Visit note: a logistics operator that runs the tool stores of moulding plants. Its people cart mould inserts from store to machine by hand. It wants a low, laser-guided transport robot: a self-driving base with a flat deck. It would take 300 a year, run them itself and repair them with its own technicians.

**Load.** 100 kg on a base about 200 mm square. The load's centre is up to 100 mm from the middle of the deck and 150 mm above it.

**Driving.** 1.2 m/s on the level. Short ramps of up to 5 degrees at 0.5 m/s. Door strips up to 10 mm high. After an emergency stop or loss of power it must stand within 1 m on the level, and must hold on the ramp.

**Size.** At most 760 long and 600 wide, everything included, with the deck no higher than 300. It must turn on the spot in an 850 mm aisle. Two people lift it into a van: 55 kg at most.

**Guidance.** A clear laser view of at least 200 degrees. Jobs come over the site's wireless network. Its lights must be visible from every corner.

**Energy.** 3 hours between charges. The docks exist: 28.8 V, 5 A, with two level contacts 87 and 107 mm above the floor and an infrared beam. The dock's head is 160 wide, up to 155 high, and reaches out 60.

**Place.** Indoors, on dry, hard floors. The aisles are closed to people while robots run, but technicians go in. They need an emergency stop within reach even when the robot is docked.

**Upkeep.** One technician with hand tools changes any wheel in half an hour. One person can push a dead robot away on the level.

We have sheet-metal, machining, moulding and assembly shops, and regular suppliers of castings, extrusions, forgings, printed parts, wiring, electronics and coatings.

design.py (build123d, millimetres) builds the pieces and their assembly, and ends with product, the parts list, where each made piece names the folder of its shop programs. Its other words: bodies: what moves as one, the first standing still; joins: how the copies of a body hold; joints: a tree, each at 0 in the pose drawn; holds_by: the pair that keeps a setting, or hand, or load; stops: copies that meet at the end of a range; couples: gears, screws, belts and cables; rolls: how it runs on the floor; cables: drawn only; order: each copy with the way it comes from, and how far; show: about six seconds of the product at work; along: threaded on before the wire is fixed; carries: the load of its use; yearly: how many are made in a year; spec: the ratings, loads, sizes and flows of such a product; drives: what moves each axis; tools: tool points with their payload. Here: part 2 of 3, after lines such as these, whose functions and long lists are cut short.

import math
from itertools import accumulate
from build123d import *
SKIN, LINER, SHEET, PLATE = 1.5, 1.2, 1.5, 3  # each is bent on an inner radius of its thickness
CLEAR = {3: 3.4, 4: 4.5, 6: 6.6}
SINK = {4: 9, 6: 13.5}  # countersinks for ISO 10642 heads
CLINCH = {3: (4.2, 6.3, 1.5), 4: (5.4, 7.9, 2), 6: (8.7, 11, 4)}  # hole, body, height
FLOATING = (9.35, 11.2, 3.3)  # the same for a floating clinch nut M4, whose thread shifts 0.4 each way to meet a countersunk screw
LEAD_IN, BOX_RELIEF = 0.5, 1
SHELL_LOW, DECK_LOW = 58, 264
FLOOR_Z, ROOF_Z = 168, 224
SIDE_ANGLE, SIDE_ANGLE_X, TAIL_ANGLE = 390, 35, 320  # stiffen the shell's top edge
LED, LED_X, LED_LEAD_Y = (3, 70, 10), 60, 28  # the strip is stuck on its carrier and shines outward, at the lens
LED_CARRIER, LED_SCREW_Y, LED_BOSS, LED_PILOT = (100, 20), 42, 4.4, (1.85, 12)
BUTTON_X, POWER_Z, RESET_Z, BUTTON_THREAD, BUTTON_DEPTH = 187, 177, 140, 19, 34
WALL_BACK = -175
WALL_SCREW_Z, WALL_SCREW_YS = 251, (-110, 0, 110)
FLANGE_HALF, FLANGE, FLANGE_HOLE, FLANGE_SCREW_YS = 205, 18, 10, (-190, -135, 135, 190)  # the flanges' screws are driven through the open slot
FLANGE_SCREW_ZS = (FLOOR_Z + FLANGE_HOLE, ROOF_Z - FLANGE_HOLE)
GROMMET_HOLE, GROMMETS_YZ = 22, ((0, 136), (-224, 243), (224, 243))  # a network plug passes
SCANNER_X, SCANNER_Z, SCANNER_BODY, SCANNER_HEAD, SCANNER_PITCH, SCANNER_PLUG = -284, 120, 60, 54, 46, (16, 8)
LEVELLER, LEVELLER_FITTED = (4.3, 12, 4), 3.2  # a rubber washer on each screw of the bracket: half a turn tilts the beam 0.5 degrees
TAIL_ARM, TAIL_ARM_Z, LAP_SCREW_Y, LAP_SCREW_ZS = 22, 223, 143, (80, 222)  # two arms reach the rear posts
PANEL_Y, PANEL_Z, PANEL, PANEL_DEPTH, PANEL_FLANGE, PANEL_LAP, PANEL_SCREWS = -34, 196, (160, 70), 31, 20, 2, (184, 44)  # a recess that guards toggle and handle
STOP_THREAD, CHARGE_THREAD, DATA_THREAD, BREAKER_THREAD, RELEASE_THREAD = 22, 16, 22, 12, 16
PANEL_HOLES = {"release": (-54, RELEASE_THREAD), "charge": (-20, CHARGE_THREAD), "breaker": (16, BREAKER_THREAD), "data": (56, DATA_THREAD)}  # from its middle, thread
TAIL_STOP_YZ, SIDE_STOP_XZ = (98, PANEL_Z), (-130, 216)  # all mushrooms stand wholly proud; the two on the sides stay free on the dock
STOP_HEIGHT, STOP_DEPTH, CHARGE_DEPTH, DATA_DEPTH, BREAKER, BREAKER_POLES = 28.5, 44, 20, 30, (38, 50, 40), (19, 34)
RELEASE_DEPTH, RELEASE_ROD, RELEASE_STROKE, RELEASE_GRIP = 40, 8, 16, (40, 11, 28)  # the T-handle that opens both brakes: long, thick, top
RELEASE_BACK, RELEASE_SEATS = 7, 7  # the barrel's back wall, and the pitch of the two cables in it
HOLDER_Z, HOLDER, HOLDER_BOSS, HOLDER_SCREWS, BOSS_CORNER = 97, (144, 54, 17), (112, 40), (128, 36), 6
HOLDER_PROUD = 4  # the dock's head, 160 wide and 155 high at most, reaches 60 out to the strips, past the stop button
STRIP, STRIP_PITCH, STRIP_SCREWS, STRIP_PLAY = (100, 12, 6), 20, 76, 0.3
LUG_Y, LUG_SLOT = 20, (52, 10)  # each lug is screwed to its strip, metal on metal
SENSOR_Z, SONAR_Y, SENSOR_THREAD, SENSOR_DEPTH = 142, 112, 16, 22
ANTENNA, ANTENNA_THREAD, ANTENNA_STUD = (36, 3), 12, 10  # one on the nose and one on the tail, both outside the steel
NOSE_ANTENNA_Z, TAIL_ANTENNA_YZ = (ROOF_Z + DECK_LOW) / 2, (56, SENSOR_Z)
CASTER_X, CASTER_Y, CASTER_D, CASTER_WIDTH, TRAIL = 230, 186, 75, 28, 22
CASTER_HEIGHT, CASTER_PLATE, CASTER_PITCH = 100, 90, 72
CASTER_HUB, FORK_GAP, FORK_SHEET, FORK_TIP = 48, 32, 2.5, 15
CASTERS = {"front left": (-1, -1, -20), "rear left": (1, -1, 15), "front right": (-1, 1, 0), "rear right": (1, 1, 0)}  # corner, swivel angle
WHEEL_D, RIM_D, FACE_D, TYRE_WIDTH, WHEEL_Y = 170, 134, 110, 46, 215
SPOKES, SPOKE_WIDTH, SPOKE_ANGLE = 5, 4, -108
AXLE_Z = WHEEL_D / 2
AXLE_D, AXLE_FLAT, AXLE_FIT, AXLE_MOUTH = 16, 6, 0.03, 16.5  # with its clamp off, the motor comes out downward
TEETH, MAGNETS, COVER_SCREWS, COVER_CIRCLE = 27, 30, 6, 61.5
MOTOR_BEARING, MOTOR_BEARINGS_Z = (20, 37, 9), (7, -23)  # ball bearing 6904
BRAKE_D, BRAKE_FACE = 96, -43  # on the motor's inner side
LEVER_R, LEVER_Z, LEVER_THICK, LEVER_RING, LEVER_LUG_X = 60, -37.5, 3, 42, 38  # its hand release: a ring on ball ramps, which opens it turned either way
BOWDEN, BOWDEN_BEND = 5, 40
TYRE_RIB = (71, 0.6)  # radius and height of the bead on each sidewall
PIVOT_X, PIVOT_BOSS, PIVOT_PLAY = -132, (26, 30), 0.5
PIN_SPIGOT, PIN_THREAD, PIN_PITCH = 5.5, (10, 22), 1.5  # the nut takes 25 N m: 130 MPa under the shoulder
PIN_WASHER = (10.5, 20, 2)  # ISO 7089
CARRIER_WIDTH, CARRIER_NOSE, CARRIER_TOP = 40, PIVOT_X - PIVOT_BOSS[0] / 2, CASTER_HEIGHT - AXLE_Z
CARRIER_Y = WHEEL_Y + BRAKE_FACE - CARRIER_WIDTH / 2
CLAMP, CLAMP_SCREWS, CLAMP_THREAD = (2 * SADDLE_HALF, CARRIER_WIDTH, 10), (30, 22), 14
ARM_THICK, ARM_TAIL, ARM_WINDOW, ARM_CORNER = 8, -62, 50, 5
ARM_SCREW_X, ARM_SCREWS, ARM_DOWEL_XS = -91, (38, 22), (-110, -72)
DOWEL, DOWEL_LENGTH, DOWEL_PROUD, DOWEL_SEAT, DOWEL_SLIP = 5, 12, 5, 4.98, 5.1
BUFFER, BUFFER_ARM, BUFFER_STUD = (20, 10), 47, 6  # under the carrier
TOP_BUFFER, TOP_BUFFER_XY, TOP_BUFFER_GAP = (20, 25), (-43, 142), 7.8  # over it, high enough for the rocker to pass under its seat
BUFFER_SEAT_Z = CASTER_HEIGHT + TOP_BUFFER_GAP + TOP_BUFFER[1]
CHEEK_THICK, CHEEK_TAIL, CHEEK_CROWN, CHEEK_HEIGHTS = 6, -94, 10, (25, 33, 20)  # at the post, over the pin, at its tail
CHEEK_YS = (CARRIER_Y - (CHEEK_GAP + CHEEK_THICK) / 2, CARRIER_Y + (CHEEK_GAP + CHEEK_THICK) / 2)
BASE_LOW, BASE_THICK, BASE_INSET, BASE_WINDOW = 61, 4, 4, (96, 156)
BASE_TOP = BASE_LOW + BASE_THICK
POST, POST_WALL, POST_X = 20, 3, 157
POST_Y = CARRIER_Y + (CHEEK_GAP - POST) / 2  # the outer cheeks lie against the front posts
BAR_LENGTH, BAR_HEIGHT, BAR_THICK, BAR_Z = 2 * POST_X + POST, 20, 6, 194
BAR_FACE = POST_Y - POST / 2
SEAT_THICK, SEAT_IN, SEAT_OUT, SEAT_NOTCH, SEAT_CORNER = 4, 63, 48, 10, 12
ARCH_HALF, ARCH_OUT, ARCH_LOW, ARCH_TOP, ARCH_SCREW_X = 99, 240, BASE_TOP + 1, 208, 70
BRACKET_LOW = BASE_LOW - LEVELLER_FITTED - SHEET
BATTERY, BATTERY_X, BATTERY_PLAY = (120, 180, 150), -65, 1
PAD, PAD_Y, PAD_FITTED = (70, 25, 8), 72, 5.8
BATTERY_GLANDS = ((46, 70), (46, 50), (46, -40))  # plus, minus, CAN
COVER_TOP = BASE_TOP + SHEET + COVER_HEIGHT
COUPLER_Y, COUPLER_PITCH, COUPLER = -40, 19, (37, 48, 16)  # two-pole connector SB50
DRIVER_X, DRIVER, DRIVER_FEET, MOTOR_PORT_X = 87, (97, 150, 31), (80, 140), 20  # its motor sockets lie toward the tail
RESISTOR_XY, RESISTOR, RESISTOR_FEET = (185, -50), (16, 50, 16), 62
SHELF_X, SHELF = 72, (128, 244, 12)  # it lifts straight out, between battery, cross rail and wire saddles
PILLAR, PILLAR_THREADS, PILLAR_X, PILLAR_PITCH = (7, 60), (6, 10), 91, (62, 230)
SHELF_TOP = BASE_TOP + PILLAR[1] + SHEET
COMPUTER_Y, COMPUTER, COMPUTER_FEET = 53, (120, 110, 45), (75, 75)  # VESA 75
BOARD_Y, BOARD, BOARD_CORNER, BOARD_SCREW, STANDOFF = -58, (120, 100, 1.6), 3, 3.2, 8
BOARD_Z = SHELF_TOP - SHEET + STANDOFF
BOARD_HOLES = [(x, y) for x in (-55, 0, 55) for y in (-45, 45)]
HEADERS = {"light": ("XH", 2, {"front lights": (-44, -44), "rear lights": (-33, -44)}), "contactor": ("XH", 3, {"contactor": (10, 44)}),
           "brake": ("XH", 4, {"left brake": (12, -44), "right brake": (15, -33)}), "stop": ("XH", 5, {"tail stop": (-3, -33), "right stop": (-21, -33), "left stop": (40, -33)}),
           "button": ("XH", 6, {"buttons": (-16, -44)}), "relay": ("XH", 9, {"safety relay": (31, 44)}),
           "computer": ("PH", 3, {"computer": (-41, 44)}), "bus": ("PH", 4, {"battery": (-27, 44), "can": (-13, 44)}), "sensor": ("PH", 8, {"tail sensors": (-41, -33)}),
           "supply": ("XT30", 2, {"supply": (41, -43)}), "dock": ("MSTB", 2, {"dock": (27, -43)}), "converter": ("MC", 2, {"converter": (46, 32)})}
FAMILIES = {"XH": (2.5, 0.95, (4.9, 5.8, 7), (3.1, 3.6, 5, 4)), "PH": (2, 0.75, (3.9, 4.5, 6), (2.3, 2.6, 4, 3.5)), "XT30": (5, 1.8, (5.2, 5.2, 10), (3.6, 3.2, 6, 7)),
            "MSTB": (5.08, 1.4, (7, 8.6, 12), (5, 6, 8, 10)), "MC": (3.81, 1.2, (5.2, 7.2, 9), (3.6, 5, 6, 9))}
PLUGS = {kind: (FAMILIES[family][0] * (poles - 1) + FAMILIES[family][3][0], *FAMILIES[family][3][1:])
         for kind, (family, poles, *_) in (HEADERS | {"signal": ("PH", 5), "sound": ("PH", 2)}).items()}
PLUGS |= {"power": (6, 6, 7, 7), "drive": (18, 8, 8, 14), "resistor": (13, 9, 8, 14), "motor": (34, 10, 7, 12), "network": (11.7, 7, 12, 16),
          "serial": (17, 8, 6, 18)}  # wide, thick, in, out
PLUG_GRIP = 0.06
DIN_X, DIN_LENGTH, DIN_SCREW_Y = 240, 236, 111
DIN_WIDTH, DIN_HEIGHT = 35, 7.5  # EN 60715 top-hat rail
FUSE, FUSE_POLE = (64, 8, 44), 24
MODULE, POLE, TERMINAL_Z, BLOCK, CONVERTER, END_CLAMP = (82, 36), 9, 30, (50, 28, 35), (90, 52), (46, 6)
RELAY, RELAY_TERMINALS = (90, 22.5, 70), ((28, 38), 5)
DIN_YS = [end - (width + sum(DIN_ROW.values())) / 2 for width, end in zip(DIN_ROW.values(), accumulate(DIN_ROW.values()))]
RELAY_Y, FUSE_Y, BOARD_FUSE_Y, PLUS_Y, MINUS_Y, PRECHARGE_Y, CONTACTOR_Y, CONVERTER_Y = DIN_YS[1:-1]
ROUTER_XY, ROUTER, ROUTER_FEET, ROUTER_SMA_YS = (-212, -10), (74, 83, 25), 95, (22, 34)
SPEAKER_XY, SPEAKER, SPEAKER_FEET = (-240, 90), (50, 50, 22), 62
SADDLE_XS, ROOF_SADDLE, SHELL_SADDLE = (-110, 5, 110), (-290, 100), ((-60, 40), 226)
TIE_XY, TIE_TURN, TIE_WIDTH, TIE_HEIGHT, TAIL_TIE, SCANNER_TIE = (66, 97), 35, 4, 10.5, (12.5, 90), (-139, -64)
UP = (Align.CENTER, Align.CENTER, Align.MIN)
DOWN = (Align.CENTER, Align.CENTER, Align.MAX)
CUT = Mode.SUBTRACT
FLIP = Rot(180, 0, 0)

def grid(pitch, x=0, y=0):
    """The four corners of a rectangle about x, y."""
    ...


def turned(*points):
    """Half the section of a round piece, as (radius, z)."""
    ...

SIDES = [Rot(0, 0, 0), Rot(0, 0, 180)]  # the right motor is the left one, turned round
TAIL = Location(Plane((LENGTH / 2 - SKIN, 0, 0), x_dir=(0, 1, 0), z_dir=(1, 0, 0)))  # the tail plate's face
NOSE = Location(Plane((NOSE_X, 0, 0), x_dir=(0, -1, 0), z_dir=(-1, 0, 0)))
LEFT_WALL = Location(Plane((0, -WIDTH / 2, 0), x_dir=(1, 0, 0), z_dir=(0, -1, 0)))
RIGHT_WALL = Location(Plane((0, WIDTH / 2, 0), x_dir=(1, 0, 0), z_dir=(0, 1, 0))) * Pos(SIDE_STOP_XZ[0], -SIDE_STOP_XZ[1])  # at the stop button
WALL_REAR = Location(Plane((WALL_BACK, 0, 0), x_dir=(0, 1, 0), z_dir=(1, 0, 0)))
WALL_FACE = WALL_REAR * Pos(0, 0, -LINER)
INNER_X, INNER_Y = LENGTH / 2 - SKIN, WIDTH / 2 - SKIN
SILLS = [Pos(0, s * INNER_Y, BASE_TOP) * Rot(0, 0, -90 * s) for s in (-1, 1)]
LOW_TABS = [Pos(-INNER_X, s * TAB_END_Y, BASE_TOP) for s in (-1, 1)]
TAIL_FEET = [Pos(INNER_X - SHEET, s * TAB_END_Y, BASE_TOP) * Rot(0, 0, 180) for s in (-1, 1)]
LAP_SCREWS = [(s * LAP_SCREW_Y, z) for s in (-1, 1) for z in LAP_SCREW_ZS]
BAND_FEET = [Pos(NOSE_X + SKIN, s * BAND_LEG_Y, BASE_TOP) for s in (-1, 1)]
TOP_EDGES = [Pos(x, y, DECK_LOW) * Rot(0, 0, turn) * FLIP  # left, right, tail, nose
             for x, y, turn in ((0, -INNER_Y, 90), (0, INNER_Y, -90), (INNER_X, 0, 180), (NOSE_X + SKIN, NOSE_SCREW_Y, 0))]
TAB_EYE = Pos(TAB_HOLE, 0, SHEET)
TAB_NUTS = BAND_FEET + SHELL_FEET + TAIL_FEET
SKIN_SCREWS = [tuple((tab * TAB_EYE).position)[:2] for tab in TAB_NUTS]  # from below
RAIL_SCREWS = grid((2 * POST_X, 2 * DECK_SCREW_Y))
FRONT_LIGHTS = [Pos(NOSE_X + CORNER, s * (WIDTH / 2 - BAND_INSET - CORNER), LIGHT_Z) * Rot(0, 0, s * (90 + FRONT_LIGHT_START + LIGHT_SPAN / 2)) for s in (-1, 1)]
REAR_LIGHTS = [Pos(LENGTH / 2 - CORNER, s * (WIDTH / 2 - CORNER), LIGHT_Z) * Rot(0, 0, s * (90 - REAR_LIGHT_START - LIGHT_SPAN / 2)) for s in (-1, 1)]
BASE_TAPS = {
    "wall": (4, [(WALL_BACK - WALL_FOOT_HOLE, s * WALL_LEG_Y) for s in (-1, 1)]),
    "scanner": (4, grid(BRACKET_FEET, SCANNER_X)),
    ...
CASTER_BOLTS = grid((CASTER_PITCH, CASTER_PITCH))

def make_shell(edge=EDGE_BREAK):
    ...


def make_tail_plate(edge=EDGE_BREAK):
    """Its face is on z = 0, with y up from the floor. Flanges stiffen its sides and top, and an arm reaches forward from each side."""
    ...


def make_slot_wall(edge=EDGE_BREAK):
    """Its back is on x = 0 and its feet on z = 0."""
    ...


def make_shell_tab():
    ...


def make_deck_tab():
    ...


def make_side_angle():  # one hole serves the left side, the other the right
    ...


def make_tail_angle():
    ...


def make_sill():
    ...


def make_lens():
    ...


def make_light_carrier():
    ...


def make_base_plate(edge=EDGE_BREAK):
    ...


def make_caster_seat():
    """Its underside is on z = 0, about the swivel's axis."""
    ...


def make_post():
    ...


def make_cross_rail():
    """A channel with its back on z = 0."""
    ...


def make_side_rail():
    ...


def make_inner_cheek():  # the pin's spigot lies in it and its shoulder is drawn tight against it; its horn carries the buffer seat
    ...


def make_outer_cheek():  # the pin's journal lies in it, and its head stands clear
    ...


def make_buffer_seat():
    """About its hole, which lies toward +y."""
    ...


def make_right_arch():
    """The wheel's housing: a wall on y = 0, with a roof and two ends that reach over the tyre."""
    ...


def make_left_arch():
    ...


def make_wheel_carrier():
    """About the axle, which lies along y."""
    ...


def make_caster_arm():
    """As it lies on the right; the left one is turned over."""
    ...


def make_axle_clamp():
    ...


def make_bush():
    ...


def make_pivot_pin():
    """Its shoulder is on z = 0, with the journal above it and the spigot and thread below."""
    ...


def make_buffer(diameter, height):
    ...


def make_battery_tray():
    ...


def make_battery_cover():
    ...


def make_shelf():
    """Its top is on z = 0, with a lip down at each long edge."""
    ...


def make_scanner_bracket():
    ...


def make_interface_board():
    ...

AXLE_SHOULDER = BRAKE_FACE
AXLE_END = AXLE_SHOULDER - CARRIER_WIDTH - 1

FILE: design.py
def make_motor_axle():
    r, seat = (AXLE_D - AXLE_FIT) / 2, MOTOR_BEARING[0] / 2
    outer, inner = MOTOR_BEARINGS_Z[0], MOTOR_BEARINGS_Z[1] + MOTOR_BEARING[2]
    with BuildPart() as axle:
        revolve(turned((4.2, AXLE_END), (r - 0.8, AXLE_END), (r, AXLE_END + 0.8), (r, AXLE_SHOULDER), (seat, AXLE_SHOULDER), (seat, inner), (12, inner),
                       (12, outer), (seat, outer), (seat, outer + 8.5), (0, outer + 8.5), (0, -5), (4.2, -5)))
        with Locations((0, -AXLE_FLAT - 3, AXLE_SHOULDER)):
            Box(AXLE_D, 6, 50, align=DOWN, mode=CUT)
        with Locations(Pos(0, 0, -9.5) * Rot(90, 0, 0)):  # the leads come out to the windings
            Cylinder(3.5, 14, align=UP, mode=CUT)
    return axle.part


def make_stator():
    with BuildPart() as stator:
        with BuildSketch():
            with PolarLocations(41, TEETH):
                Rectangle(16, 4.4)
            with PolarLocations(48.2, TEETH):
                Rectangle(2.2, 9.2)
            Circle(34)
            Circle(29, mode=CUT)
        extrude(amount=11, both=True)
        with BuildSketch():
            Circle(29)
            Circle(12, mode=CUT)
            with PolarLocations(21, 6):
                Circle(5, mode=CUT)
        extrude(amount=2, both=True)
    return stator.part


def make_windings():
    with BuildPart() as coil:
        with BuildSketch(Plane.YZ.offset(35)):
            RectangleRounded(7.8, 28, 3)
            Rectangle(4.4, 22, mode=CUT)
        extrude(amount=11.5)
    with BuildPart() as windings:
        with PolarLocations(0, TEETH):
            add(coil.part)
        revolve(turned((33, 11.5), (36.5, 11.5), (36.5, 13), (33, 13)))
    return windings.part


def make_sensor_board():
    """Three Hall sensors and the encoder's head."""
    with BuildPart() as board:
        revolve(turned((26, -15.2), (47, -15.2), (47, -14), (26, -14)), revolution_arc=120)
        with PolarLocations(44, 3, 20, 120):
            with Locations((0, 0, -15.2)):
                Box(3, 4, 1.5, align=DOWN)
        with PolarLocations(29, 1, 60):
            with Locations((0, 0, -15.2)):
                Box(6, 8, 2, align=DOWN)
    return board.part


def make_encoder_ring():
    with BuildPart() as ring:
        revolve(turned((22, -19), (25.4, -19), (25.4, -14.5), (22, -14.5)))
    return ring.part


def make_magnet_ring():
    with BuildPart() as ring:
        with BuildSketch():
            Circle(56)
            Circle(52.8, mode=CUT)
            with PolarLocations(51.6, MAGNETS):
                Rectangle(3, 9.6)
        extrude(amount=12, both=True)
    return ring.part


def make_motor_shell():
    rim, seat = RIM_D / 2, MOTOR_BEARING[1] / 2
    with BuildPart() as shell:
        revolve(turned((0, 19.5), (rim, 19.5), (rim, -19), (56, -19), (56, 16), (22, 16), (22, 7), (seat, 7), (seat, 16), (15, 16), (15, 17), (0, 17)))
        with PolarLocations(COVER_CIRCLE, COVER_SCREWS):
            with Locations((0, 0, -19)):
                Cylinder(2, 10, align=UP, mode=CUT)
    return shell.part


def make_motor_cover():
    rim, seat = RIM_D / 2, MOTOR_BEARING[1] / 2
    with BuildPart() as cover:
        revolve(turned((10.3, -27), (21, -27), (21, -22), (rim, -22), (rim, -19), (56, -19), (56, -17), (53.5, -17), (53.5, -19), (22, -19),
                       (22, -14), (seat, -14), (seat, -23), (15, -23), (15, -24), (10.3, -24)))
        with PolarLocations(COVER_CIRCLE, COVER_SCREWS):
            with Locations(Pos(0, 0, -22) * FLIP):
                CounterSinkHole(CLEAR[4] / 2, SINK[4] / 2, counter_sink_angle=90)
    return cover.part


def make_brake():
    """Magnet, springs, armature, end plate and the release's switch, keyed to the axle; drawn as one, with the coil on."""
    r, seat, groove = BRAKE_D / 2, MOTOR_BEARING[0] / 2, LEVER_THICK / 2 + 0.1
    with BuildPart() as brake:
        revolve(turned((seat, BRAKE_FACE), (r - 1, BRAKE_FACE), (r, BRAKE_FACE + 1), (r, -22.8), (23, -22.8), (23, -24.4), (r - 4, -24.4), (r - 4, -26.6),
                       (23, -26.6), (23, -28), (seat, -28)))
        with Locations([(s * LEVER_LUG_X, 0, LEVER_Z) for s in (-1, 1)]):  # either lug takes the cable's sheath
            Box(6, LEVER_R + BOWDEN, 9, align=(Align.CENTER, Align.MIN, Align.CENTER))
        with Locations((0, LEVER_R, LEVER_Z)):
            Cylinder(BOWDEN / 2, BRAKE_D, rotation=(0, 90, 0), mode=CUT)
        revolve(turned((LEVER_RING, LEVER_Z - groove), (r, LEVER_Z - groove), (r, LEVER_Z + groove), (LEVER_RING, LEVER_Z + groove)), mode=CUT)
    return brake.part


def make_release_lever():
    with BuildPart() as lever:
        with BuildSketch(Plane.XY.offset(LEVER_Z)):
            Circle(BRAKE_D / 2 - 0.5)
            with Locations((0, LEVER_R / 2)):
                SlotCenterToCenter(LEVER_R, 2 * BOWDEN, rotation=90)
            Circle(LEVER_RING + 0.05, mode=CUT)
            with Locations((0, LEVER_R)):
                Circle(BOWDEN / 2, mode=CUT)
        extrude(amount=LEVER_THICK / 2, both=True)
    return lever.part


def make_brake_disc():
    """The lined disc, on a spline of the cover's hub."""
    with BuildPart() as disc:
        revolve(turned((21, -26.45), (BRAKE_D / 2 - 5, -26.45), (BRAKE_D / 2 - 5, -24.55), (21, -24.55)))
    return disc.part


def make_wheel_cap():
    """A bright rim, a sloping channel and a thin bright ring, with the spokes inside it."""
    rim, face, low = RIM_D / 2, FACE_D / 2, 19.5
    with BuildPart() as cap:
        revolve(turned((face, low), (rim, low), (rim, 23), (rim - 5, 23), (rim - 5, 21.5), (face + 3, 20.3), (face + 3, 22.3), (face, 22.3)))
        with BuildSketch(Plane.XY.offset(low)):
            Circle(15)
            with PolarLocations(face / 2 + 1, SPOKES, SPOKE_ANGLE):
                Rectangle(face, SPOKE_WIDTH)
        extrude(amount=2.5)
    return cap.part


def tread(diameter, rim, width, shoulder):
    """The section of a solid tyre."""
    with BuildSketch(Plane.XZ) as section:
        with Locations(((diameter + rim) / 4, 0)):
            Rectangle((diameter - rim) / 2, width)
        fillet(section.vertices().group_by(Axis.X)[-1], shoulder)
    return section.sketch


def make_tyre():
    with BuildPart() as tyre:
        revolve(tread(WHEEL_D, RIM_D, TYRE_WIDTH, 9))
        for s in (-1, 1):
            (r, high), wall = TYRE_RIB, s * TYRE_WIDTH / 2
            revolve(turned((r, wall), (r, wall + s * high), (r + 2, wall + s * high), (r + 2, wall)))
    return tyre.part


def bearing_ring(bore, outside, width):
    with BuildPart() as ring:
        Cylinder(outside / 2, width, align=UP)
        Hole(bore / 2)
    return ring.part


# ---- Caster, bought. Plate, races and fork stand about the swivel's axis on the floor; the wheel's parts lie about z
RACE_R, RACE_BALL, RACES_Z = 20, 5, (90.5, 83)


def make_caster_plate():
    low = CASTER_HEIGHT - 3
    with BuildPart() as plate:
        with BuildSketch(Plane.XY.offset(low)):
            RectangleRounded(CASTER_PLATE, CASTER_PLATE, 8)
            with GridLocations(CASTER_PITCH, CASTER_PITCH, 2, 2):
                Circle(7 / 2, mode=CUT)
        extrude(amount=3)
        revolve(turned((0, low), (27, low), (27, 89), (25, 89), (25, 93), (6, 93), (6, 80.5), (24, 80.5), (24, 79), (9, 79), (7, 77), (0, 77)))
    return plate.part


def make_ball_race():
    with BuildPart() as race:
        Cylinder(RACE_R + 3.2, 1)
        Hole(RACE_R - 3.2)
        with PolarLocations(RACE_R, 12):
            Sphere(RACE_BALL / 2)
    return race.part


def make_caster_fork():
    axle, outer = (-TRAIL, CASTER_D / 2), FORK_GAP / 2 + FORK_SHEET
    with BuildPart() as fork:
        with BuildSketch(Plane.XZ):
            with BuildLine():
                CenterArc(axle, FORK_TIP, 0, 360)
                Line((-27, 76), (24, 76))
            make_hull()
            with Locations(axle):
                Circle(4, mode=CUT)
        extrude(amount=outer, both=True)
        Box(120, FORK_GAP, 2 * CASTER_HEIGHT, mode=CUT)
        revolve(turned((6.2, 88), (27, 88), (30, 85), (30, 74), (27.5, 74), (27.5, 85.5), (6.2, 85.5)))
        with Locations((-TRAIL, 0, CASTER_D / 2)):
            Cylinder(CASTER_D / 2 + 2, FORK_GAP, rotation=(90, 0, 0), mode=CUT)
    return fork.part


def make_caster_axle():
    """The M8 bolt with its lock nut and spacers."""
    outer = FORK_GAP / 2 + FORK_SHEET
    with BuildPart() as axle:
        Cylinder(4, 2 * outer + 16)
        for start, height in ((outer, 5.3), (-outer, -6.5)):
            with BuildSketch(Plane.XY.offset(start)):
                RegularPolygon(6.5, 6, major_radius=False, rotation=15)
            extrude(amount=height)
        revolve(turned((0, outer + 5.3), (6.3, outer + 5.3), (8, outer + 4.3), (8, outer + 9), (0, outer + 9)), mode=CUT)
        Cylinder(6, FORK_GAP)
    return axle.part


def make_caster_hub():
    rim = CASTER_HUB / 2
    side = [(11, 13.5), (15, 13.5), (16, 11), (18, 11), (19, 13), (20.5, 13), (21.2, 12), (22, 14), (rim, 14)]
    with BuildPart() as hub:
        revolve(turned((8, 6), (11, 6), *side, *[(r, -z) for r, z in side[::-1]], (11, -6), (8, -6)))
    return hub.part


def make_caster_tyre():
    with BuildPart() as tyre:
        revolve(tread(CASTER_D, CASTER_HUB, CASTER_WIDTH, 6))
    return tyre.part


# ---- Electric units, bought
def keyed(kind, grip=0):
    """The pocket of a socket or, wider by its grip, the tongue of the plug: it goes down from z = 0."""
    wide, thick, deep, _ = PLUGS[kind]
    with BuildPart() as tongue:
        Box(wide + grip, thick, deep, align=DOWN)
        with Locations((0, thick / 2)), GridLocations(wide - 2, 0, 2, 1):  # a rib at each end: a plug of fewer poles finds only one slot
            Box(1, 1, deep, align=DOWN)
    return tongue.part


def make_plug(kind):
    wide, thick, _, out = PLUGS[kind]
    tongue = keyed(kind, PLUG_GRIP)
    with BuildPart() as plug:
        Box(wide + 1.6, thick + 2, out, align=UP)
        chamfer(plug.edges().group_by(Axis.Z)[-1], 0.8)
        add(tongue)
    return plug.part


def header_height(kind):
    return FAMILIES[HEADERS[kind][0]][2][2]


def make_socket(kind):
    pocket, (family, poles, _) = keyed(kind), HEADERS[kind]
    pitch, hole, (longer, thick, high), _ = FAMILIES[family]
    with BuildPart() as socket:
        Box(pitch * (poles - 1) + longer, thick, high, align=UP)
        with GridLocations(pitch, 0, poles, 1):
            Box(0.6 * hole, 0.6 * hole, 3.4, align=DOWN)
        with Locations((0, 0, high)):
            add(pocket, mode=CUT)
    return socket.part


def port(x, y, z):
    """A socket that opens toward +x."""
    return Location(Plane((x, y, z), x_dir=(0, 1, 0), z_dir=(1, 0, 0)))


DRIVER_PORTS = {**{name: ("motor", Pos(MOTOR_PORT_X, 0) * side * Pos(0, 10 - DRIVER[1] / 2, 20) * Rot(90, 0, 0)) for name, side in zip(("left", "right"), SIDES)},
                **{name: (kind, port(DRIVER[0] / 2, y, 20)) for name, kind, y in (("supply", "drive", 10), ("can", "bus", -12), ("enable", "signal", -28), ("resistor", "resistor", -50))}}
COMPUTER_PORTS = {name: (kind, port(COMPUTER[0] / 2, y, 22)) for name, kind, y in (
    ("board", "serial", -38), ("service", "network", -14), ("sound", "sound", 4), ("router", "network", 22), ("supply", "power", 42))}
ROUTER_PORTS = {name: (kind, port(ROUTER[0] / 2, y, 12)) for name, kind, y in (("scanner", "network", -30), ("computer", "network", -12), ("supply", "power", 6))}


def make_driver():
    long, wide, high = DRIVER
    pockets = [(keyed(kind), place) for kind, place in DRIVER_PORTS.values()]
    with BuildPart() as driver:
        Box(long, wide, 3, align=UP)
        Box(long, wide - 20, high, align=UP)
        chamfer(driver.edges().group_by(Axis.Z)[-1], 1.5)
        with GridLocations(*DRIVER_FEET, 2, 2):
            Hole(CLEAR[4] / 2)
        with Locations((0, 0, high)):
            with GridLocations(0, 8, 1, 13):
                Box(long - 24, 3, 3, mode=CUT)
        for pocket, place in pockets:
            with Locations(place):
                add(pocket, mode=CUT)
    return driver.part


def make_computer():
    long, wide, high = COMPUTER
    pockets = [(keyed(kind), place) for kind, place in COMPUTER_PORTS.values()]
    with BuildPart() as computer:
        Box(*COMPUTER, align=UP)
        fillet(computer.edges().filter_by(Axis.X), 3)
        with Locations((0, 0, high)):
            with GridLocations(0, 6, 1, 17):
                Box(long, 3.6, 9, align=DOWN, mode=CUT)
        with GridLocations(*COMPUTER_FEET, 2, 2):
            Cylinder(2, 9, align=UP, mode=CUT)
        for pocket, place in pockets:
            with Locations(place):
                add(pocket, mode=CUT)
    return computer.part


def make_router():
    pockets = [(keyed(kind), place) for kind, place in ROUTER_PORTS.values()]
    with BuildPart() as router:
        Box(*ROUTER, align=UP)
        fillet(router.edges().filter_by(Axis.X).group_by(Axis.Z)[-1], 3)
        Box(30, ROUTER_FEET + 12, 1.5, align=UP)
        with GridLocations(0, ROUTER_FEET, 1, 2):
            Hole(CLEAR[4] / 2)
        with Locations([port(ROUTER[0] / 2, y, 12) for y in ROUTER_SMA_YS]):  # SMA
            Cylinder(4, 12, align=UP)
        for pocket, place in pockets:
            with Locations(place):
                add(pocket, mode=CUT)
    return router.part


def make_speaker():
    with BuildPart() as speaker:
        Box(*SPEAKER, align=UP)
        fillet(speaker.edges().filter_by(Axis.Z), 5)
        Box(SPEAKER_FEET + 10, 14, 2, align=UP)
        Cone(21, 8, 7, align=UP, mode=CUT)
        with GridLocations(SPEAKER_FEET, 0, 2, 1):
            Hole(CLEAR[4] / 2)
    return speaker.part


def make_scanner():
    body, r = FLOOR_Z - 4 - SCANNER_Z, SCANNER_HEAD / 2
    with BuildPart() as scanner:
        Box(SCANNER_BODY, SCANNER_BODY, body, align=UP)
        fillet(scanner.edges().filter_by(Axis.Z), 6)
        revolve(turned((0, body), (r, body), (r, body + 14), (r - 1, body + 14), (r - 4, body + 37), (r - 3, body + 37), (r - 3, body + 40), (r - 5, body + 42), (0, body + 42)))
        with GridLocations(SCANNER_PITCH, SCANNER_PITCH, 2, 2):
            Cylinder(1.5, 8, align=UP, mode=CUT)
        Cylinder(SCANNER_PLUG[0] / 2, SCANNER_PLUG[1], align=DOWN)
    return scanner.part


def make_battery():
    with BuildPart() as battery:
        Box(*BATTERY, align=UP)
        fillet(battery.edges(), 4)
        with Locations([(x, y, BATTERY[2]) for x, y in BATTERY_GLANDS]):
            Cylinder(6, 6, align=UP)
    return battery.part


def make_pad():
    with BuildPart() as pad:
        Box(*PAD, align=DOWN)
    return pad.part


def make_battery_socket():
    wide, long, high = COUPLER
    with BuildPart() as socket:
        Box(*COUPLER, align=UP)
        fillet(socket.edges().filter_by(Axis.Y), 3)
        with Locations((0, long / 2, high / 2)):
            Box(wide - 5, 20, high - 5, mode=CUT)
        with GridLocations(0, COUPLER_PITCH, 1, 2):
            Hole(3.7 / 2)
    return socket.part


def make_battery_plug():
    wide, _, high = COUPLER
    with BuildPart() as plug:
        with Locations((0, 16.5, high / 2)):
            Box(wide, 33, high - 1)
        fillet(plug.edges().filter_by(Axis.Y), 3)
        with Locations((0, -5, high / 2)):
            Box(wide - 5 + PLUG_GRIP, 10, high - 5)
    return plug.part


def make_din_rail():
    lip = DIN_HEIGHT - 1
    half = [(13.5, 0), (13.5, lip), (DIN_WIDTH / 2, lip), (DIN_WIDTH / 2, DIN_HEIGHT), (12.5, DIN_HEIGHT), (12.5, 1)]
    with BuildPart() as rail:
        with BuildSketch(Plane.XZ):
            Polygon(*half, *[(-x, z) for x, z in half[::-1]], align=None)
        extrude(amount=DIN_LENGTH / 2, both=True)
        with GridLocations(0, 2 * DIN_SCREW_Y, 1, 2):
            Hole(CLEAR[4] / 2)
    return rail.part


def din_case(long, wide, shoulder, top):
    """A case that clips round the rail's lips; the rail's underside is on z = 0."""
    lip, edge = DIN_HEIGHT - 1, DIN_WIDTH / 2
    half = [(edge, DIN_HEIGHT), (edge, lip), (edge - 0.8, lip), (edge - 0.8, 3), (long / 2, 3), (long / 2, shoulder)] + [(22, shoulder), (22, top)] * (top > shoulder)
    with BuildPart() as case:
        with BuildSketch(Plane.XZ):
            Polygon(*half, *[(-x, z) for x, z in half[::-1]], align=None)
        extrude(amount=wide / 2, both=True)
    return case.part


def make_contactor():
    case = din_case(*MODULE, 52, 68)
    with BuildPart() as contactor:
        add(case)
        with Locations([(x, y, TERMINAL_Z) for x, y in grid((MODULE[0], 2 * POLE))]):
            Box(8, 10, 10, mode=CUT)
        with Locations([(x, y, 52) for x, y in grid((MODULE[0] - 20, 2 * POLE))]):  # coil in front, mirror contact behind
            Cylinder(3.2, 12, mode=CUT)
    return contactor.part


def make_safety_relay():
    case, (rows, side) = din_case(*RELAY, RELAY[2] + 20), RELAY_TERMINALS
    with BuildPart() as relay:
        add(case)
        with Locations([(x, y, RELAY[2]) for row in rows for x, y in grid((2 * row, 2 * side))]):
            Cylinder(2.6, 8, mode=CUT)
    return relay.part


def make_converter():
    case = din_case(*CONVERTER, 44, 62)
    with BuildPart() as converter:
        add(case)
        with Locations([(s * CONVERTER[0] / 2, y, TERMINAL_Z) for s in (-1, 1) for y in (-14, 0, 14)]):
            Box(8, 7, 7, mode=CUT)
    return converter.part


def make_terminal_block():
    case = din_case(*BLOCK, BLOCK[2])
    with BuildPart() as block:
        add(case)
        with Locations((0, 0, BLOCK[2])):
            with GridLocations(12, 12, 4, 2):
                Cylinder(2.6, 8, mode=CUT)
    return block.part


def make_plug_in_terminal():  # it holds a blade fuse, or a resistor and a diode
    case = din_case(*FUSE, FUSE[2])
    with BuildPart() as terminal:
        add(case)
        with Locations((0, 0, FUSE[2])):
            Box(19, 5, 9, align=UP)
            with GridLocations(2 * FUSE_POLE, 0, 2, 1):
                Cylinder(2.2, 8, mode=CUT)
    return terminal.part


def make_end_clamp():
    return din_case(*END_CLAMP, 32, 32)


def make_braking_resistor():
    with BuildPart() as resistor:
        Box(*RESISTOR, align=UP)
        chamfer(resistor.edges().filter_by(Axis.Y).group_by(Axis.Z)[-1], 2)
        Box(RESISTOR[0], RESISTOR_FEET + 10, 2, align=UP)
        with GridLocations(0, RESISTOR_FEET, 1, 2):
            Hole(CLEAR[4] / 2)
    return resistor.part


def make_breaker():
    """A toggle breaker; the panel's back is on z = 0."""
    with BuildPart() as breaker:
        Box(*BREAKER, align=DOWN)
        Cylinder(BREAKER_THREAD / 2, 9, align=UP)
        with Locations(Pos(0, 0, 6) * Rot(-10, 0, 0)):
            Cone(2, 2.5, 16, align=UP)
        with Locations([(x, y, -BREAKER[2]) for x, y in grid(BREAKER_POLES)]):
            Box(8, 8, 8, mode=CUT)
    return breaker.part


def make_rear_sensor():
    with BuildPart() as sensor:
        revolve(turned((0, 1.5), (6, 1.5), (6, 2), (9, 2), (10, 1), (10, 0), (SENSOR_THREAD / 2, 0), (SENSOR_THREAD / 2, -SENSOR_DEPTH), (0, -SENSOR_DEPTH)))
    return sensor.part


def make_button():
    """A 19 mm metal push button; the panel's face is on z = 0."""
    r = BUTTON_THREAD / 2
    with BuildPart() as button:
        revolve(turned((0, 2), (6.2, 2), (6.5, 1.7), (6.5, 0.5), (8.2, 0.5), (8.2, 2), (10, 2), (11.7, 0.6), (11.7, 0), (r, 0), (r, -18), (8, -18), (8, -BUTTON_DEPTH), (0, -BUTTON_DEPTH)))
    return button.part


def make_button_ring():
    with BuildPart() as ring:
        revolve(turned((6.5, 0.5), (8.2, 0.5), (8.2, 1.7), (6.5, 1.7)))
    return ring.part


def make_panel_nut(thread):
    with BuildPart() as nut:
        with BuildSketch():
            RegularPolygon(thread / 2 + 2, 6, major_radius=False)
            Circle(thread / 2, mode=CUT)
        extrude(amount=3)
    return nut.part


def make_stop_button():
    r = STOP_THREAD / 2
    with BuildPart() as button:
        revolve(turned((0, 0), (14.5, 0), (14.5, 9), (11, 9), (11, 15), (20, 15), (20, 22), (17, 26), (9, 28), (0, STOP_HEIGHT)))
        Cylinder(r, 16, align=DOWN)
        Cylinder(r - 1, STOP_DEPTH, align=DOWN)
    return button.part


def make_release_barrel():
    """The panel's face is on z = 0; both Bowden cables leave its back."""
    r = RELEASE_THREAD / 2
    with BuildPart() as barrel:
        revolve(turned((0, 3), (r + 3, 3), (r + 3, 0), (r, 0), (r, -12), (r - 0.5, -12), (r - 0.5, -RELEASE_DEPTH), (0, -RELEASE_DEPTH)))
        with Locations((0, 0, 3)):
            Cylinder(RELEASE_ROD / 2 + 0.05, RELEASE_DEPTH + 3 - RELEASE_BACK, align=DOWN, mode=CUT)
        with Locations((0, 0, -RELEASE_DEPTH)), GridLocations(RELEASE_SEATS, 0, 2, 1):
            Cylinder(BOWDEN / 2, RELEASE_BACK + RELEASE_STROKE, align=UP, mode=CUT)
    return barrel.part


def make_release_handle():
    """Pulled out and given a quarter turn, it stays; the turn is left out."""
    long, thick, top = RELEASE_GRIP
    with BuildPart() as handle:
        with Locations((0, 0, top - thick)):
            Box(long, thick, thick, align=UP)
            fillet(handle.edges(), 3)
            Cylinder(RELEASE_ROD / 2, top - thick + RELEASE_DEPTH - RELEASE_BACK, align=DOWN)
    return handle.part


def make_charge_socket():  # its contacts are sleeves, which no finger or key bridges
    with BuildPart() as socket:
        revolve(turned((0, 7), (8, 7), (8, 2), (10, 2), (10, 0), (CHARGE_THREAD / 2, 0), (CHARGE_THREAD / 2, -12), (6.5, -12), (6.5, -CHARGE_DEPTH), (0, -CHARGE_DEPTH)))
        with Locations((0, 0, 7)):
            with PolarLocations(3, 2):
                Cylinder(1.3, 9, align=DOWN, mode=CUT)
    return socket.part


def make_data_socket():
    pocket = keyed("network")
    with BuildPart() as socket:
        Cylinder(13.5, 2.5, align=UP)
        Cylinder(DATA_THREAD / 2, DATA_DEPTH, align=DOWN)
        with Locations(Pos(0, 0, 2.5), Pos(0, 0, -DATA_DEPTH) * FLIP):
            add(pocket, mode=CUT)
    return socket.part


def make_antenna():
    with BuildPart() as antenna:
        Cylinder(ANTENNA[0] / 2, ANTENNA[1], align=UP)
        fillet(antenna.edges().sort_by(Axis.Z)[-1], 2)
        Cylinder(ANTENNA_THREAD / 2, ANTENNA_STUD, align=DOWN)
    return antenna.part


def make_light_strip():
    """Its adhesive back is on x = 0, and its lamps face +x."""
    with BuildPart() as strip:
        Box(*LED, align=(Align.MIN, Align.CENTER, Align.CENTER))
    return strip.part


def make_grommet():
    r = GROMMET_HOLE / 2
    with BuildPart() as grommet:
        revolve(turned((r - 2, 2), (r + 2, 2), (r + 2, 0), (r, 0), (r, -LINER), (r + 0.8, -LINER), (r - 0.5, -LINER - 2), (r - 2, -LINER - 2)))
    return grommet.part


def make_wire_saddle():
    with BuildPart() as saddle:
        with BuildSketch(Plane.YZ):
            with Locations((0, 12)):
                RectangleRounded(26, 24, 3)
                RectangleRounded(22, 20, 1.5, mode=CUT)
        extrude(amount=3, both=True)
        Box(20, 26, 1.5, align=UP)
    return saddle.part


def make_lead_tie():
    with BuildPart() as tie:
        Box(19, 19, 6, align=UP)
        with BuildSketch(Plane.YZ):
            with Locations((0, TIE_HEIGHT)):
                Circle(4.8)
                Circle(3.5, mode=CUT)
        extrude(amount=TIE_WIDTH / 2, both=True)
    return tie.part


def make_cable_lug():
    with BuildPart() as lug:
        with BuildSketch():
            Circle(4.2)
            with Locations((6, 0)):
                Rectangle(8, 4)
            Circle(2.15, mode=CUT)
        extrude(amount=0.8)
        with Locations((13, 0, 2.4)):
            Cylinder(2.3, 10, rotation=(0, 90, 0))
    return lug.part


# ---- Standard fasteners
def make_screw(standard, d, length):
    key = {3: 2, 4: 2.5, 6: 4}[d] + (standard == "ISO4762") * {3: 0.5, 4: 0.5, 6: 1}[d]
    cap, button = {3: 2.75, 4: 3.5, 6: 5}[d], {3: 2.85, 4: 3.8, 6: 5.25}[d]
    head = {"ISO4762": [(0, d), (0.9 * cap, d), (cap, 0.9 * d), (cap, 0), (d / 2, 0)],
            "ISO7380": [(0, 0.55 * d), (0.45 * button, 0.55 * d), (0.9 * button, 0.22 * d), (button, 0.08 * d), (button, 0), (d / 2, 0)],
            "ISO10642": [(0, 0), (1.12 * d, 0), (d / 2, -0.62 * d)]}[standard]
    with BuildPart() as screw:
        revolve(turned(*head, (d / 2, 0.1 * d - length), (0.4 * d, -length), (0, -length)))
        with BuildSketch(Plane.XY.offset(head[0][1])):
            RegularPolygon(key / 2, 6, major_radius=False)
        extrude(amount=-0.4 * d, mode=CUT)
    return screw.part


def make_tapping_screw():
    with BuildPart() as screw:
        revolve(turned((0, 1.8), (1.4, 1.8), (2.1, 1.05), (2.1, 0), (1.1, 0), (1.1, -4.7), (0.2, -6.5), (0, -6.5)))
    return screw.part

def make_lock_nut():
    with BuildPart() as nut:
        with BuildSketch():
            RegularPolygon(8, 6, major_radius=False)
        extrude(amount=8.4)
        revolve(turned((0, 8.4), (7.5, 8.4), (6.4, 11.4), (0, 11.4)))
        Hole(PIN_THREAD[0] / 2)
    return nut.part


def make_pillar():
    (across, height), (stud, tapped) = PILLAR, PILLAR_THREADS
    with BuildPart() as pillar:
        with BuildSketch():
            RegularPolygon(across / 2, 6, major_radius=False)
        extrude(amount=height)
        Cylinder(4 / 2, stud, align=DOWN)
        with Locations((0, 0, height)):
            Cylinder(4 / 2, tapped, align=DOWN, mode=CUT)
    return pillar.part


def make_clinch_nut(d, sizes=None):
    shank, body, height = sizes or CLINCH[d]
    with BuildPart() as nut:
        Cylinder(body / 2, height, align=UP)
        Cylinder(shank / 2, 0.9, align=DOWN)
        Hole(d / 2)
    return nut.part


def make_standoff():
    with BuildPart() as standoff:
        Cylinder(CLINCH[3][0] / 2, STANDOFF, align=UP)
        Hole(3 / 2)
    return standoff.part


def make_dowel():
    with BuildPart() as dowel:
        Cylinder(DOWEL / 2, DOWEL_LENGTH, align=UP)
        chamfer(dowel.edges().filter_by(GeomType.CIRCLE), LEAD_IN)
    return dowel.part


# ---- Places of the copies
def on_base(name, height):
    return [Pos(x, y, BASE_TOP + height) for x, y in BASE_TAPS[name][1]]


def each(places, *offsets):
    return [place * offset for place in places for offset in offsets]


def spots(points, z=0, turn=Location()):
    return [Pos(x, y, z) * turn for x, y in points]


AXLES = [Pos(0, s * CARRIER_Y, AXLE_Z) for s in (-1, 1)]
ARMS = [Pos(0, 0, CASTER_HEIGHT + ARM_THICK) * FLIP, Pos(0, 0, CASTER_HEIGHT)]
INNER_CHEEKS, OUTER_CHEEKS = ([Pos(0, s * y, BASE_TOP) * Rot(90, 0, 0) for s in (-1, 1)] for y in CHEEK_YS)
PIVOTS = [Pos(PIVOT_X, s * CHEEK_YS[0], AXLE_Z) * Rot(-90 * s, 0, 0) for s in (-1, 1)]  # in the inner cheeks, pointing outward
TOP_BUFFERS = [Pos(TOP_BUFFER_XY[0], s * TOP_BUFFER_XY[1], BUFFER_SEAT_Z) * Rot(0, 0, 90 - 90 * s) for s in (-1, 1)]
MOTORS = each(SIDES, Pos(0, -WHEEL_Y, AXLE_Z) * Rot(90, 0, 0))
SEATS = [Pos(CASTER_X, s * CASTER_Y, CASTER_HEIGHT) * Rot(0, 0, 45 * s - 45) for s in (-1, 1)]
SWIVELS = [Pos(i * CASTER_X, j * CASTER_Y, 0) for i, j, _ in CASTERS.values()]
FORKS = [swivel * Rot(0, 0, angle) for swivel, (_, _, angle) in zip(SWIVELS, CASTERS.values())]
CASTER_AXLES = each(FORKS, Pos(-TRAIL, 0, CASTER_D / 2) * Rot(90, 0, 0))
BARS = each(SIDES, Pos(0, -BAR_FACE, BAR_Z) * Rot(90, 0, 0))
FLANGE_SCREWS = [WALL_REAR * Pos(y, z) for z in FLANGE_SCREW_ZS for y in FLANGE_SCREW_YS]
WALL_SCREWS = [WALL_FACE * Pos(y, WALL_SCREW_Z) for y in WALL_SCREW_YS]
LIGHTS = FRONT_LIGHTS + REAR_LIGHTS
ON_PANEL = TAIL * Pos(PANEL_Y, PANEL_Z, -PANEL_DEPTH)
RELEASE_AT, CHARGE_AT, BREAKER_AT, DATA_AT = (ON_PANEL * Pos(y, 0) for y, _ in PANEL_HOLES.values())
STOPS = [TAIL * Pos(*TAIL_STOP_YZ), RIGHT_WALL, LEFT_WALL * Pos(*SIDE_STOP_XZ)]
TAIL_ARMS = [Pos(POST_X, s * (BAR_FACE - SHEET), TAIL_ARM_Z) * Rot(90 * s, 0, 0) for s in (-1, 1)]
BUTTONS = [LEFT_WALL * Pos(BUTTON_X, z) for z in (POWER_Z, RESET_Z)]
SENSORS = [TAIL * Pos(y, SENSOR_Z) for y in (-SONAR_Y, SONAR_Y, 0)]
ANTENNAS = [NOSE * Pos(0, NOSE_ANTENNA_Z), TAIL * Pos(*TAIL_ANTENNA_YZ)]
HOLDER_AT = TAIL * Pos(0, HOLDER_Z, HOLDER_PROUD)
LUGS = each([HOLDER_AT], *[Pos(LUG_Y, s * STRIP_PITCH / 2, -STRIP[2]) * Rot(0, 180, 0) for s in (-1, 1)])
BATTERY_AT = Pos(BATTERY_X, 0, BASE_TOP + SHEET)
COUPLER_AT = Pos(BATTERY_X, COUPLER_Y, COVER_TOP)
COUPLER_SCREWS = each([COUPLER_AT], Pos(0, -COUPLER_PITCH / 2), Pos(0, COUPLER_PITCH / 2))
DRIVER_AT, ROUTER_AT = Pos(DRIVER_X, 0, BASE_TOP), Pos(*ROUTER_XY, BASE_TOP)
COMPUTER_AT, BOARD_AT = Pos(SHELF_X, COMPUTER_Y, SHELF_TOP), Pos(SHELF_X, BOARD_Y, BOARD_Z)
SOCKETS = {kind: each([BOARD_AT], *spots(places.values(), BOARD[2])) for kind, (_, _, places) in HEADERS.items()}
TIES = [Pos(TIE_XY[0], s * TIE_XY[1], BASE_TOP) * Rot(0, 0, s * TIE_TURN) for s in (-1, 1)]
TIES += [TOP_EDGES[2] * Pos(TAIL_TIE[0], s * TAIL_TIE[1], SHEET) * Rot(0, 0, 90) for s in (-1, 1)]
TIES += [Pos(*SCANNER_TIE, BASE_TOP) * Rot(0, 0, 90)]
SADDLES = [bar * Pos(s * x, 0, -BAR_THICK) * FLIP for bar, s in zip(BARS, (1, -1)) for x in SADDLE_XS]
SADDLES += [Pos(ROOF_SADDLE[0], s * ROOF_SADDLE[1], ROOF_Z + LINER) * Rot(0, 0, 90) for s in (-1, 1)]
SADDLES += [Pos(x, s * INNER_Y, SHELL_SADDLE[1]) * Rot(90 * s, 0, 0) for s in (1, -1) for x in SHELL_SADDLE[0]]

# Each plug: its kind, its place and the copy that it sits in
PLUGGED = {("board", name): (kind, place * Pos(0, 0, header_height(kind)), f"{kind.title()} socket-{k + 1}")
           for kind, (_, _, names) in HEADERS.items() for k, (name, place) in enumerate(zip(names, SOCKETS[kind]))}
PLUGGED |= {(unit.lower(), name): (kind, at * place, f"{unit}-1") for unit, at, ports in (
    ("Driver", DRIVER_AT, DRIVER_PORTS), ("Computer", COMPUTER_AT, COMPUTER_PORTS), ("Router", ROUTER_AT, ROUTER_PORTS)) for name, (kind, place) in ports.items()}
PLUGGED["tail", "data"] = ("network", DATA_AT * Pos(0, 0, -DATA_DEPTH) * FLIP, "Data socket-1")


def plugs(kind):
    return [place for sort, place, _ in PLUGGED.values() if sort == kind]


def copies(piece, places, *offsets):
    return [place * piece for place in (each(places, *offsets) if offsets else places)]


if __name__ == "__main__":
    m4x8, m6x20, m4_nut, shell_tab = make_screw("ISO7380", 4, 8), make_screw("ISO4762", 6, 20), make_clinch_nut(4), make_shell_tab()
    m3x8, m4x10_sunk, button, button_ring = make_screw("ISO7380", 3, 8), make_screw("ISO10642", 4, 10), make_button(), make_button_ring()
    m4x6, m4x10, floating_nut = make_screw("ISO7380", 4, 6), make_screw("ISO7380", 4, 10), make_clinch_nut(4, FLOATING)
    terminal_block, plug_in_terminal, rear_sensor = make_terminal_block(), make_plug_in_terminal(), make_rear_sensor()
    bore, outside, width = MOTOR_BEARING
    assembly = Compound(children=[
        Pos(0, 0, BASE_LOW) * make_base_plate(),  # Base plate-1
        *copies(make_caster_seat(), SEATS),  # Caster seat
        *copies(make_post(), spots(grid((2 * POST_X, 2 * POST_Y)), BASE_TOP)),  # Post
        *copies(make_inner_cheek(), INNER_CHEEKS),  # Inner cheek
        *copies(make_outer_cheek(), OUTER_CHEEKS),  # Outer cheek
        *copies(make_buffer_seat(), TOP_BUFFERS),  # Buffer seat
        *copies(make_cross_rail(), SIDES, Pos(-POST_X, 0, DECK_LOW)),  # Cross rail
        *copies(make_side_rail(), BARS),  # Side rail
        *copies(make_clinch_nut(6), SEATS, *spots(CASTER_BOLTS, SEAT_THICK)),  # Seat nut
        *copies(floating_nut, spots(RAIL_SCREWS, DECK_LOW - PLATE, FLIP)),  # Rail nut
        *copies(m4_nut, WALL_SCREWS, Pos(0, 0, LINER + PLATE)),  # Wall nut
        *copies(make_caster_plate(), SWIVELS),  # Caster plate
        *copies(make_ball_race(), FORKS, *[Pos(0, 0, z) for z in RACES_Z]),  # Caster race
        *copies(make_caster_fork(), FORKS),  # Caster fork
        *copies(make_caster_axle(), CASTER_AXLES),  # Caster axle
        *copies(bearing_ring(12.1, 22, 7), CASTER_AXLES, Pos(0, 0, 6), Pos(0, 0, -13)),  # Caster bearing
        *copies(make_caster_hub(), CASTER_AXLES),  # Caster hub
        *copies(make_caster_tyre(), CASTER_AXLES),  # Caster tyre
        *copies(make_screw("ISO4762", 6, 12), SWIVELS, *spots(CASTER_BOLTS, CASTER_HEIGHT - 3, FLIP)),  # Caster screw
        *copies(make_buffer(*BUFFER), on_base("buffer", 0)),  # Buffer
        *copies(make_buffer(*TOP_BUFFER), TOP_BUFFERS, FLIP),  # Top buffer
        *copies(make_wheel_carrier(), AXLES),  # Wheel carrier
        *copies(make_bush(), AXLES, *[Pos(PIVOT_X, 0, 0) * Rot(turn, 0, 0) * Pos(0, 0, CARRIER_WIDTH / 2) for turn in (90, -90)]),  # Bush
        *copies(make_dowel(), AXLES, *[Pos(x, 0, CARRIER_TOP + DOWEL_PROUD - DOWEL_LENGTH) for x in ARM_DOWEL_XS]),  # Dowel
        *copies(make_caster_arm(), ARMS),  # Caster arm
        *copies(m6x20, AXLES, *spots(grid(ARM_SCREWS, ARM_SCREW_X), CARRIER_TOP + ARM_THICK)),  # Arm screw
        *copies(make_pivot_pin(), PIVOTS, Pos(0, 0, CHEEK_THICK / 2)),  # Pivot pin
        *copies(bearing_ring(*PIN_WASHER), PIVOTS, Pos(0, 0, -CHEEK_THICK / 2) * FLIP),  # Pivot washer
        *copies(make_lock_nut(), PIVOTS, Pos(0, 0, -CHEEK_THICK / 2 - PIN_WASHER[2]) * FLIP),  # Pivot nut
        *copies(make_axle_clamp(), AXLES, Pos(0, 0, -AXLE_FLAT)),  # Axle clamp
        *copies(m6x20, AXLES, *spots(grid(CLAMP_SCREWS), -AXLE_FLAT - CLAMP[2], FLIP)),  # Clamp screw
        Pos(0, -BAR_FACE, 0) * make_left_arch(),  # Left arch-1
        Pos(0, BAR_FACE, 0) * make_right_arch(),  # Right arch-1
        *copies(m4x6, BARS, Pos(-ARCH_SCREW_X, 0, SHEET), Pos(ARCH_SCREW_X, 0, SHEET)),  # Arch screw
        *copies(make_motor_axle(), MOTORS),  # Motor axle
        *copies(make_stator(), MOTORS),  # Stator
        *copies(make_windings(), MOTORS),  # Windings
        *copies(make_sensor_board(), MOTORS, Rot(0, 0, 210)),  # Sensor board
        *copies(bearing_ring(bore, 25.5, width), MOTORS, *[Pos(0, 0, z) for z in MOTOR_BEARINGS_Z]),  # Bearing inner ring
        *copies(bearing_ring(25.6, outside, width), MOTORS, *[Pos(0, 0, z) for z in MOTOR_BEARINGS_Z]),  # Bearing outer ring
        *copies(make_magnet_ring(), MOTORS),  # Magnet ring
        *copies(make_encoder_ring(), MOTORS),  # Encoder ring
        *copies(make_motor_shell(), MOTORS),  # Motor shell
        *copies(make_motor_cover(), MOTORS),  # Motor cover
        *copies(m4x10_sunk, MOTORS, *[Rot(0, 0, k * 360 / COVER_SCREWS) * Pos(COVER_CIRCLE, 0, -22) * FLIP for k in range(COVER_SCREWS)]),  # Motor screw
        *copies(make_brake(), MOTORS),  # Brake
        *copies(make_release_lever(), MOTORS),  # Release lever
        *copies(make_brake_disc(), MOTORS),  # Brake disc
        *copies(make_wheel_cap(), MOTORS),  # Wheel cap
        *copies(make_tyre(), MOTORS),  # Tyre
        DRIVER_AT * make_driver(),  # Driver-1
        *copies(m4x8, on_base("driver", 3)),  # Driver screw
        *copies(make_lead_tie(), TIES),  # Lead tie
        Pos(*RESISTOR_XY, BASE_TOP) * make_braking_resistor(),  # Braking resistor-1
        *copies(m4x6, on_base("resistor", 2)),  # Resistor screw
        Pos(DIN_X, 0, BASE_TOP) * make_din_rail(),  # Mounting rail-1
        Pos(DIN_X, RELAY_Y, BASE_TOP) * make_safety_relay(),  # Safety relay-1
        Pos(DIN_X, FUSE_Y, BASE_TOP) * plug_in_terminal,  # Charge fuse-1
        Pos(DIN_X, BOARD_FUSE_Y, BASE_TOP) * plug_in_terminal,  # Board fuse-1
        Pos(DIN_X, PLUS_Y, BASE_TOP) * terminal_block,  # Plus block-1
        Pos(DIN_X, MINUS_Y, BASE_TOP) * terminal_block,  # Minus block-1
        Pos(DIN_X, PRECHARGE_Y, BASE_TOP) * plug_in_terminal,  # Precharge terminal-1
        Pos(DIN_X, CONTACTOR_Y, BASE_TOP) * make_contactor(),  # Contactor-1
        Pos(DIN_X, CONVERTER_Y, BASE_TOP) * make_converter(),  # Converter-1
        *copies(make_end_clamp(), spots([(DIN_X, DIN_YS[0]), (DIN_X, DIN_YS[-1])], BASE_TOP)),  # End clamp
        *copies(m4x6, on_base("rail", 1)),  # Rail screw
        ROUTER_AT * make_router(),  # Router-1
        Pos(*SPEAKER_XY, BASE_TOP) * make_speaker(),  # Speaker-1
        Pos(SCANNER_X, 0, BRACKET_LOW) * make_scanner_bracket(),  # Scanner bracket-1
        Pos(SCANNER_X, 0, SCANNER_Z) * make_scanner(),  # Scanner-1
        *copies(m3x8, spots(grid((SCANNER_PITCH, SCANNER_PITCH), SCANNER_X), SCANNER_Z - SHEET, FLIP)),  # Scanner screw
        *copies(bearing_ring(*LEVELLER), spots(BASE_TAPS["scanner"][1], BRACKET_LOW + SHEET)),  # Levelling washer
        *copies(m4x10, spots(BASE_TAPS["scanner"][1], BRACKET_LOW, FLIP)),  # Levelling screw
        *copies(m4x6, on_base("router", 1.5) + on_base("speaker", 2)),  # Nose screw
        *copies(make_pillar(), on_base("shelf", 0)),  # Pillar
        Pos(SHELF_X, 0, SHELF_TOP) * make_shelf(),  # Shelf-1
        *copies(m4x8, on_base("shelf", PILLAR[1] + SHEET)),  # Shelf screw
        COMPUTER_AT * make_computer(),  # Computer-1
        *copies(m4x8, [COMPUTER_AT], *spots(grid(COMPUTER_FEET), -SHEET, FLIP)),  # Computer screw
        *copies(make_standoff(), [BOARD_AT], *spots(BOARD_HOLES, -STANDOFF)),  # Standoff
        BOARD_AT * make_interface_board(),  # Interface board-1
        *copies(m3x8, [BOARD_AT], *spots(BOARD_HOLES, BOARD[2])),  # Board screw
        *copies(make_socket("light"), SOCKETS["light"]),  # Light socket
        *copies(make_socket("contactor"), SOCKETS["contactor"]),  # Contactor socket
        *copies(make_socket("brake"), SOCKETS["brake"]),  # Brake socket
        *copies(make_socket("stop"), SOCKETS["stop"]),  # Stop socket
        *copies(make_socket("button"), SOCKETS["button"]),  # Button socket
        *copies(make_socket("relay"), SOCKETS["relay"]),  # Relay socket
        *copies(make_socket("computer"), SOCKETS["computer"]),  # Computer socket
        *copies(make_socket("bus"), SOCKETS["bus"]),  # Bus socket
        *copies(make_socket("sensor"), SOCKETS["sensor"]),  # Sensor socket
        *copies(make_socket("supply"), SOCKETS["supply"]),  # Supply socket
        *copies(make_socket("dock"), SOCKETS["dock"]),  # Dock socket
        *copies(make_socket("converter"), SOCKETS["converter"]),  # Converter socket
        *copies(make_plug("light"), plugs("light")),  # Light plug
        *copies(make_plug("contactor"), plugs("contactor")),  # Contactor plug
        *copies(make_plug("brake"), plugs("brake")),  # Brake plug
        *copies(make_plug("stop"), plugs("stop")),  # Stop plug
        *copies(make_plug("button"), plugs("button")),  # Button plug
        *copies(make_plug("relay"), plugs("relay")),  # Relay plug
        *copies(make_plug("computer"), plugs("computer")),  # Computer plug
        *copies(make_plug("bus"), plugs("bus")),  # Bus plug
        *copies(make_plug("sensor"), plugs("sensor")),  # Sensor plug
        *copies(make_plug("supply"), plugs("supply")),  # Supply plug
        *copies(make_plug("dock"), plugs("dock")),  # Dock plug
        *copies(make_plug("converter"), plugs("converter")),  # Converter plug
        *copies(make_plug("sound"), plugs("sound")),  # Sound plug
        *copies(make_plug("resistor"), plugs("resistor")),  # Resistor plug
        *copies(make_plug("signal"), plugs("signal")),  # Signal plug
        *copies(make_plug("power"), plugs("power")),  # Power plug
        *copies(make_plug("drive"), plugs("drive")),  # Drive plug
        *copies(make_plug("motor"), plugs("motor")),  # Motor plug
        *copies(make_plug("network"), plugs("network")),  # Network plug
        *copies(make_plug("serial"), plugs("serial")),  # Serial plug
        Pos(BATTERY_X, 0, BASE_TOP) * make_battery_tray(),  # Battery tray-1
        BATTERY_AT * make_battery(),  # Battery-1
        *copies(make_pad(), spots([(BATTERY_X, -PAD_Y), (BATTERY_X, PAD_Y)], COVER_TOP - SHEET)),  # Battery pad
        BATTERY_AT * make_battery_cover(),  # Battery cover-1
        *copies(m4x8, on_base("battery", 2 * SHEET)),  # Cover screw
        *copies(make_clinch_nut(3), COUPLER_SCREWS, Pos(0, 0, -SHEET) * FLIP),  # Cover nut
        COUPLER_AT * make_battery_socket(),  # Battery socket-1
        *copies(make_screw("ISO4762", 3, 20), COUPLER_SCREWS, Pos(0, 0, COUPLER[2])),  # Socket screw
        COUPLER_AT * Pos(0, COUPLER[1] / 2) * make_battery_plug(),  # Battery plug-1
        *copies(make_wire_saddle(), SADDLES),  # Wire saddle
        Pos(WALL_BACK, 0, BASE_TOP) * make_slot_wall(),  # Slot wall-1
        *copies(m4x6, on_base("wall", LINER)),  # Lower wall screw
        *copies(m4x8, WALL_SCREWS, FLIP),  # Upper wall screw
        *copies(make_grommet(), [WALL_FACE], *spots(GROMMETS_YZ, 0, FLIP)),  # Grommet
        *copies(make_antenna(), ANTENNAS),  # Antenna
        *copies(make_panel_nut(ANTENNA_THREAD), ANTENNAS, Pos(0, 0, -SKIN) * FLIP),  # Antenna nut
        Pos(0, 0, SHELL_LOW) * make_shell(),  # Shell-1
        *copies(shell_tab, LOW_TABS),  # Shell tab
        TAIL * make_tail_plate(),  # Tail plate-1
        *copies(shell_tab, TAIL_FEET),  # Tail tab
        *copies(m4x8, spots(SKIN_SCREWS[-2:], BASE_LOW, FLIP) + TAIL_ARMS),  # Tail screw
        *copies(m4_nut, [TAIL], *spots(LAP_SCREWS, -SHEET, FLIP)),  # Lap nut
        *copies(m4x6, [TAIL], *spots(LAP_SCREWS, SKIN)),  # Lap screw
        *copies(make_sill(), SILLS),  # Sill
        *copies(make_side_angle(), [Pos(SIDE_ANGLE_X, 0) * edge for edge in TOP_EDGES[:2]]),  # Side angle
        TOP_EDGES[2] * make_tail_angle(),  # Tail angle-1
        TOP_EDGES[3] * make_deck_tab(),  # Deck tab-1
        *copies(shell_tab, BAND_FEET),  # Band tab
        *copies(m4_nut, TAB_NUTS, TAB_EYE),  # Tab nut
        *copies(floating_nut, TOP_EDGES, TAB_EYE),  # Deck nut
        *copies(m4x8, spots(SKIN_SCREWS[2:-2], BASE_LOW, FLIP)),  # Shell screw
        *copies(make_lens(), LIGHTS),  # Lens
        *copies(make_light_carrier(), LIGHTS, port(LED_X - SHEET, 0, 0)),  # Light carrier
        *copies(make_light_strip(), LIGHTS, Pos(LED_X, 0, 0)),  # Light strip
        *copies(make_tapping_screw(), LIGHTS, *[port(LED_X - SHEET, s * LED_SCREW_Y, 0) * FLIP for s in (-1, 1)]),  # Light screw
        BUTTONS[0] * button,  # Power button-1
        BUTTONS[0] * button_ring,  # Power button ring-1
        BUTTONS[1] * button,  # Reset button-1
        BUTTONS[1] * button_ring,  # Reset button ring-1
        *copies(make_panel_nut(BUTTON_THREAD), BUTTONS, Pos(0, 0, -SKIN) * FLIP),  # Button nut
        *copies(rear_sensor, SENSORS[:2]),  # Sonar
        SENSORS[2] * rear_sensor,  # Dock sensor-1
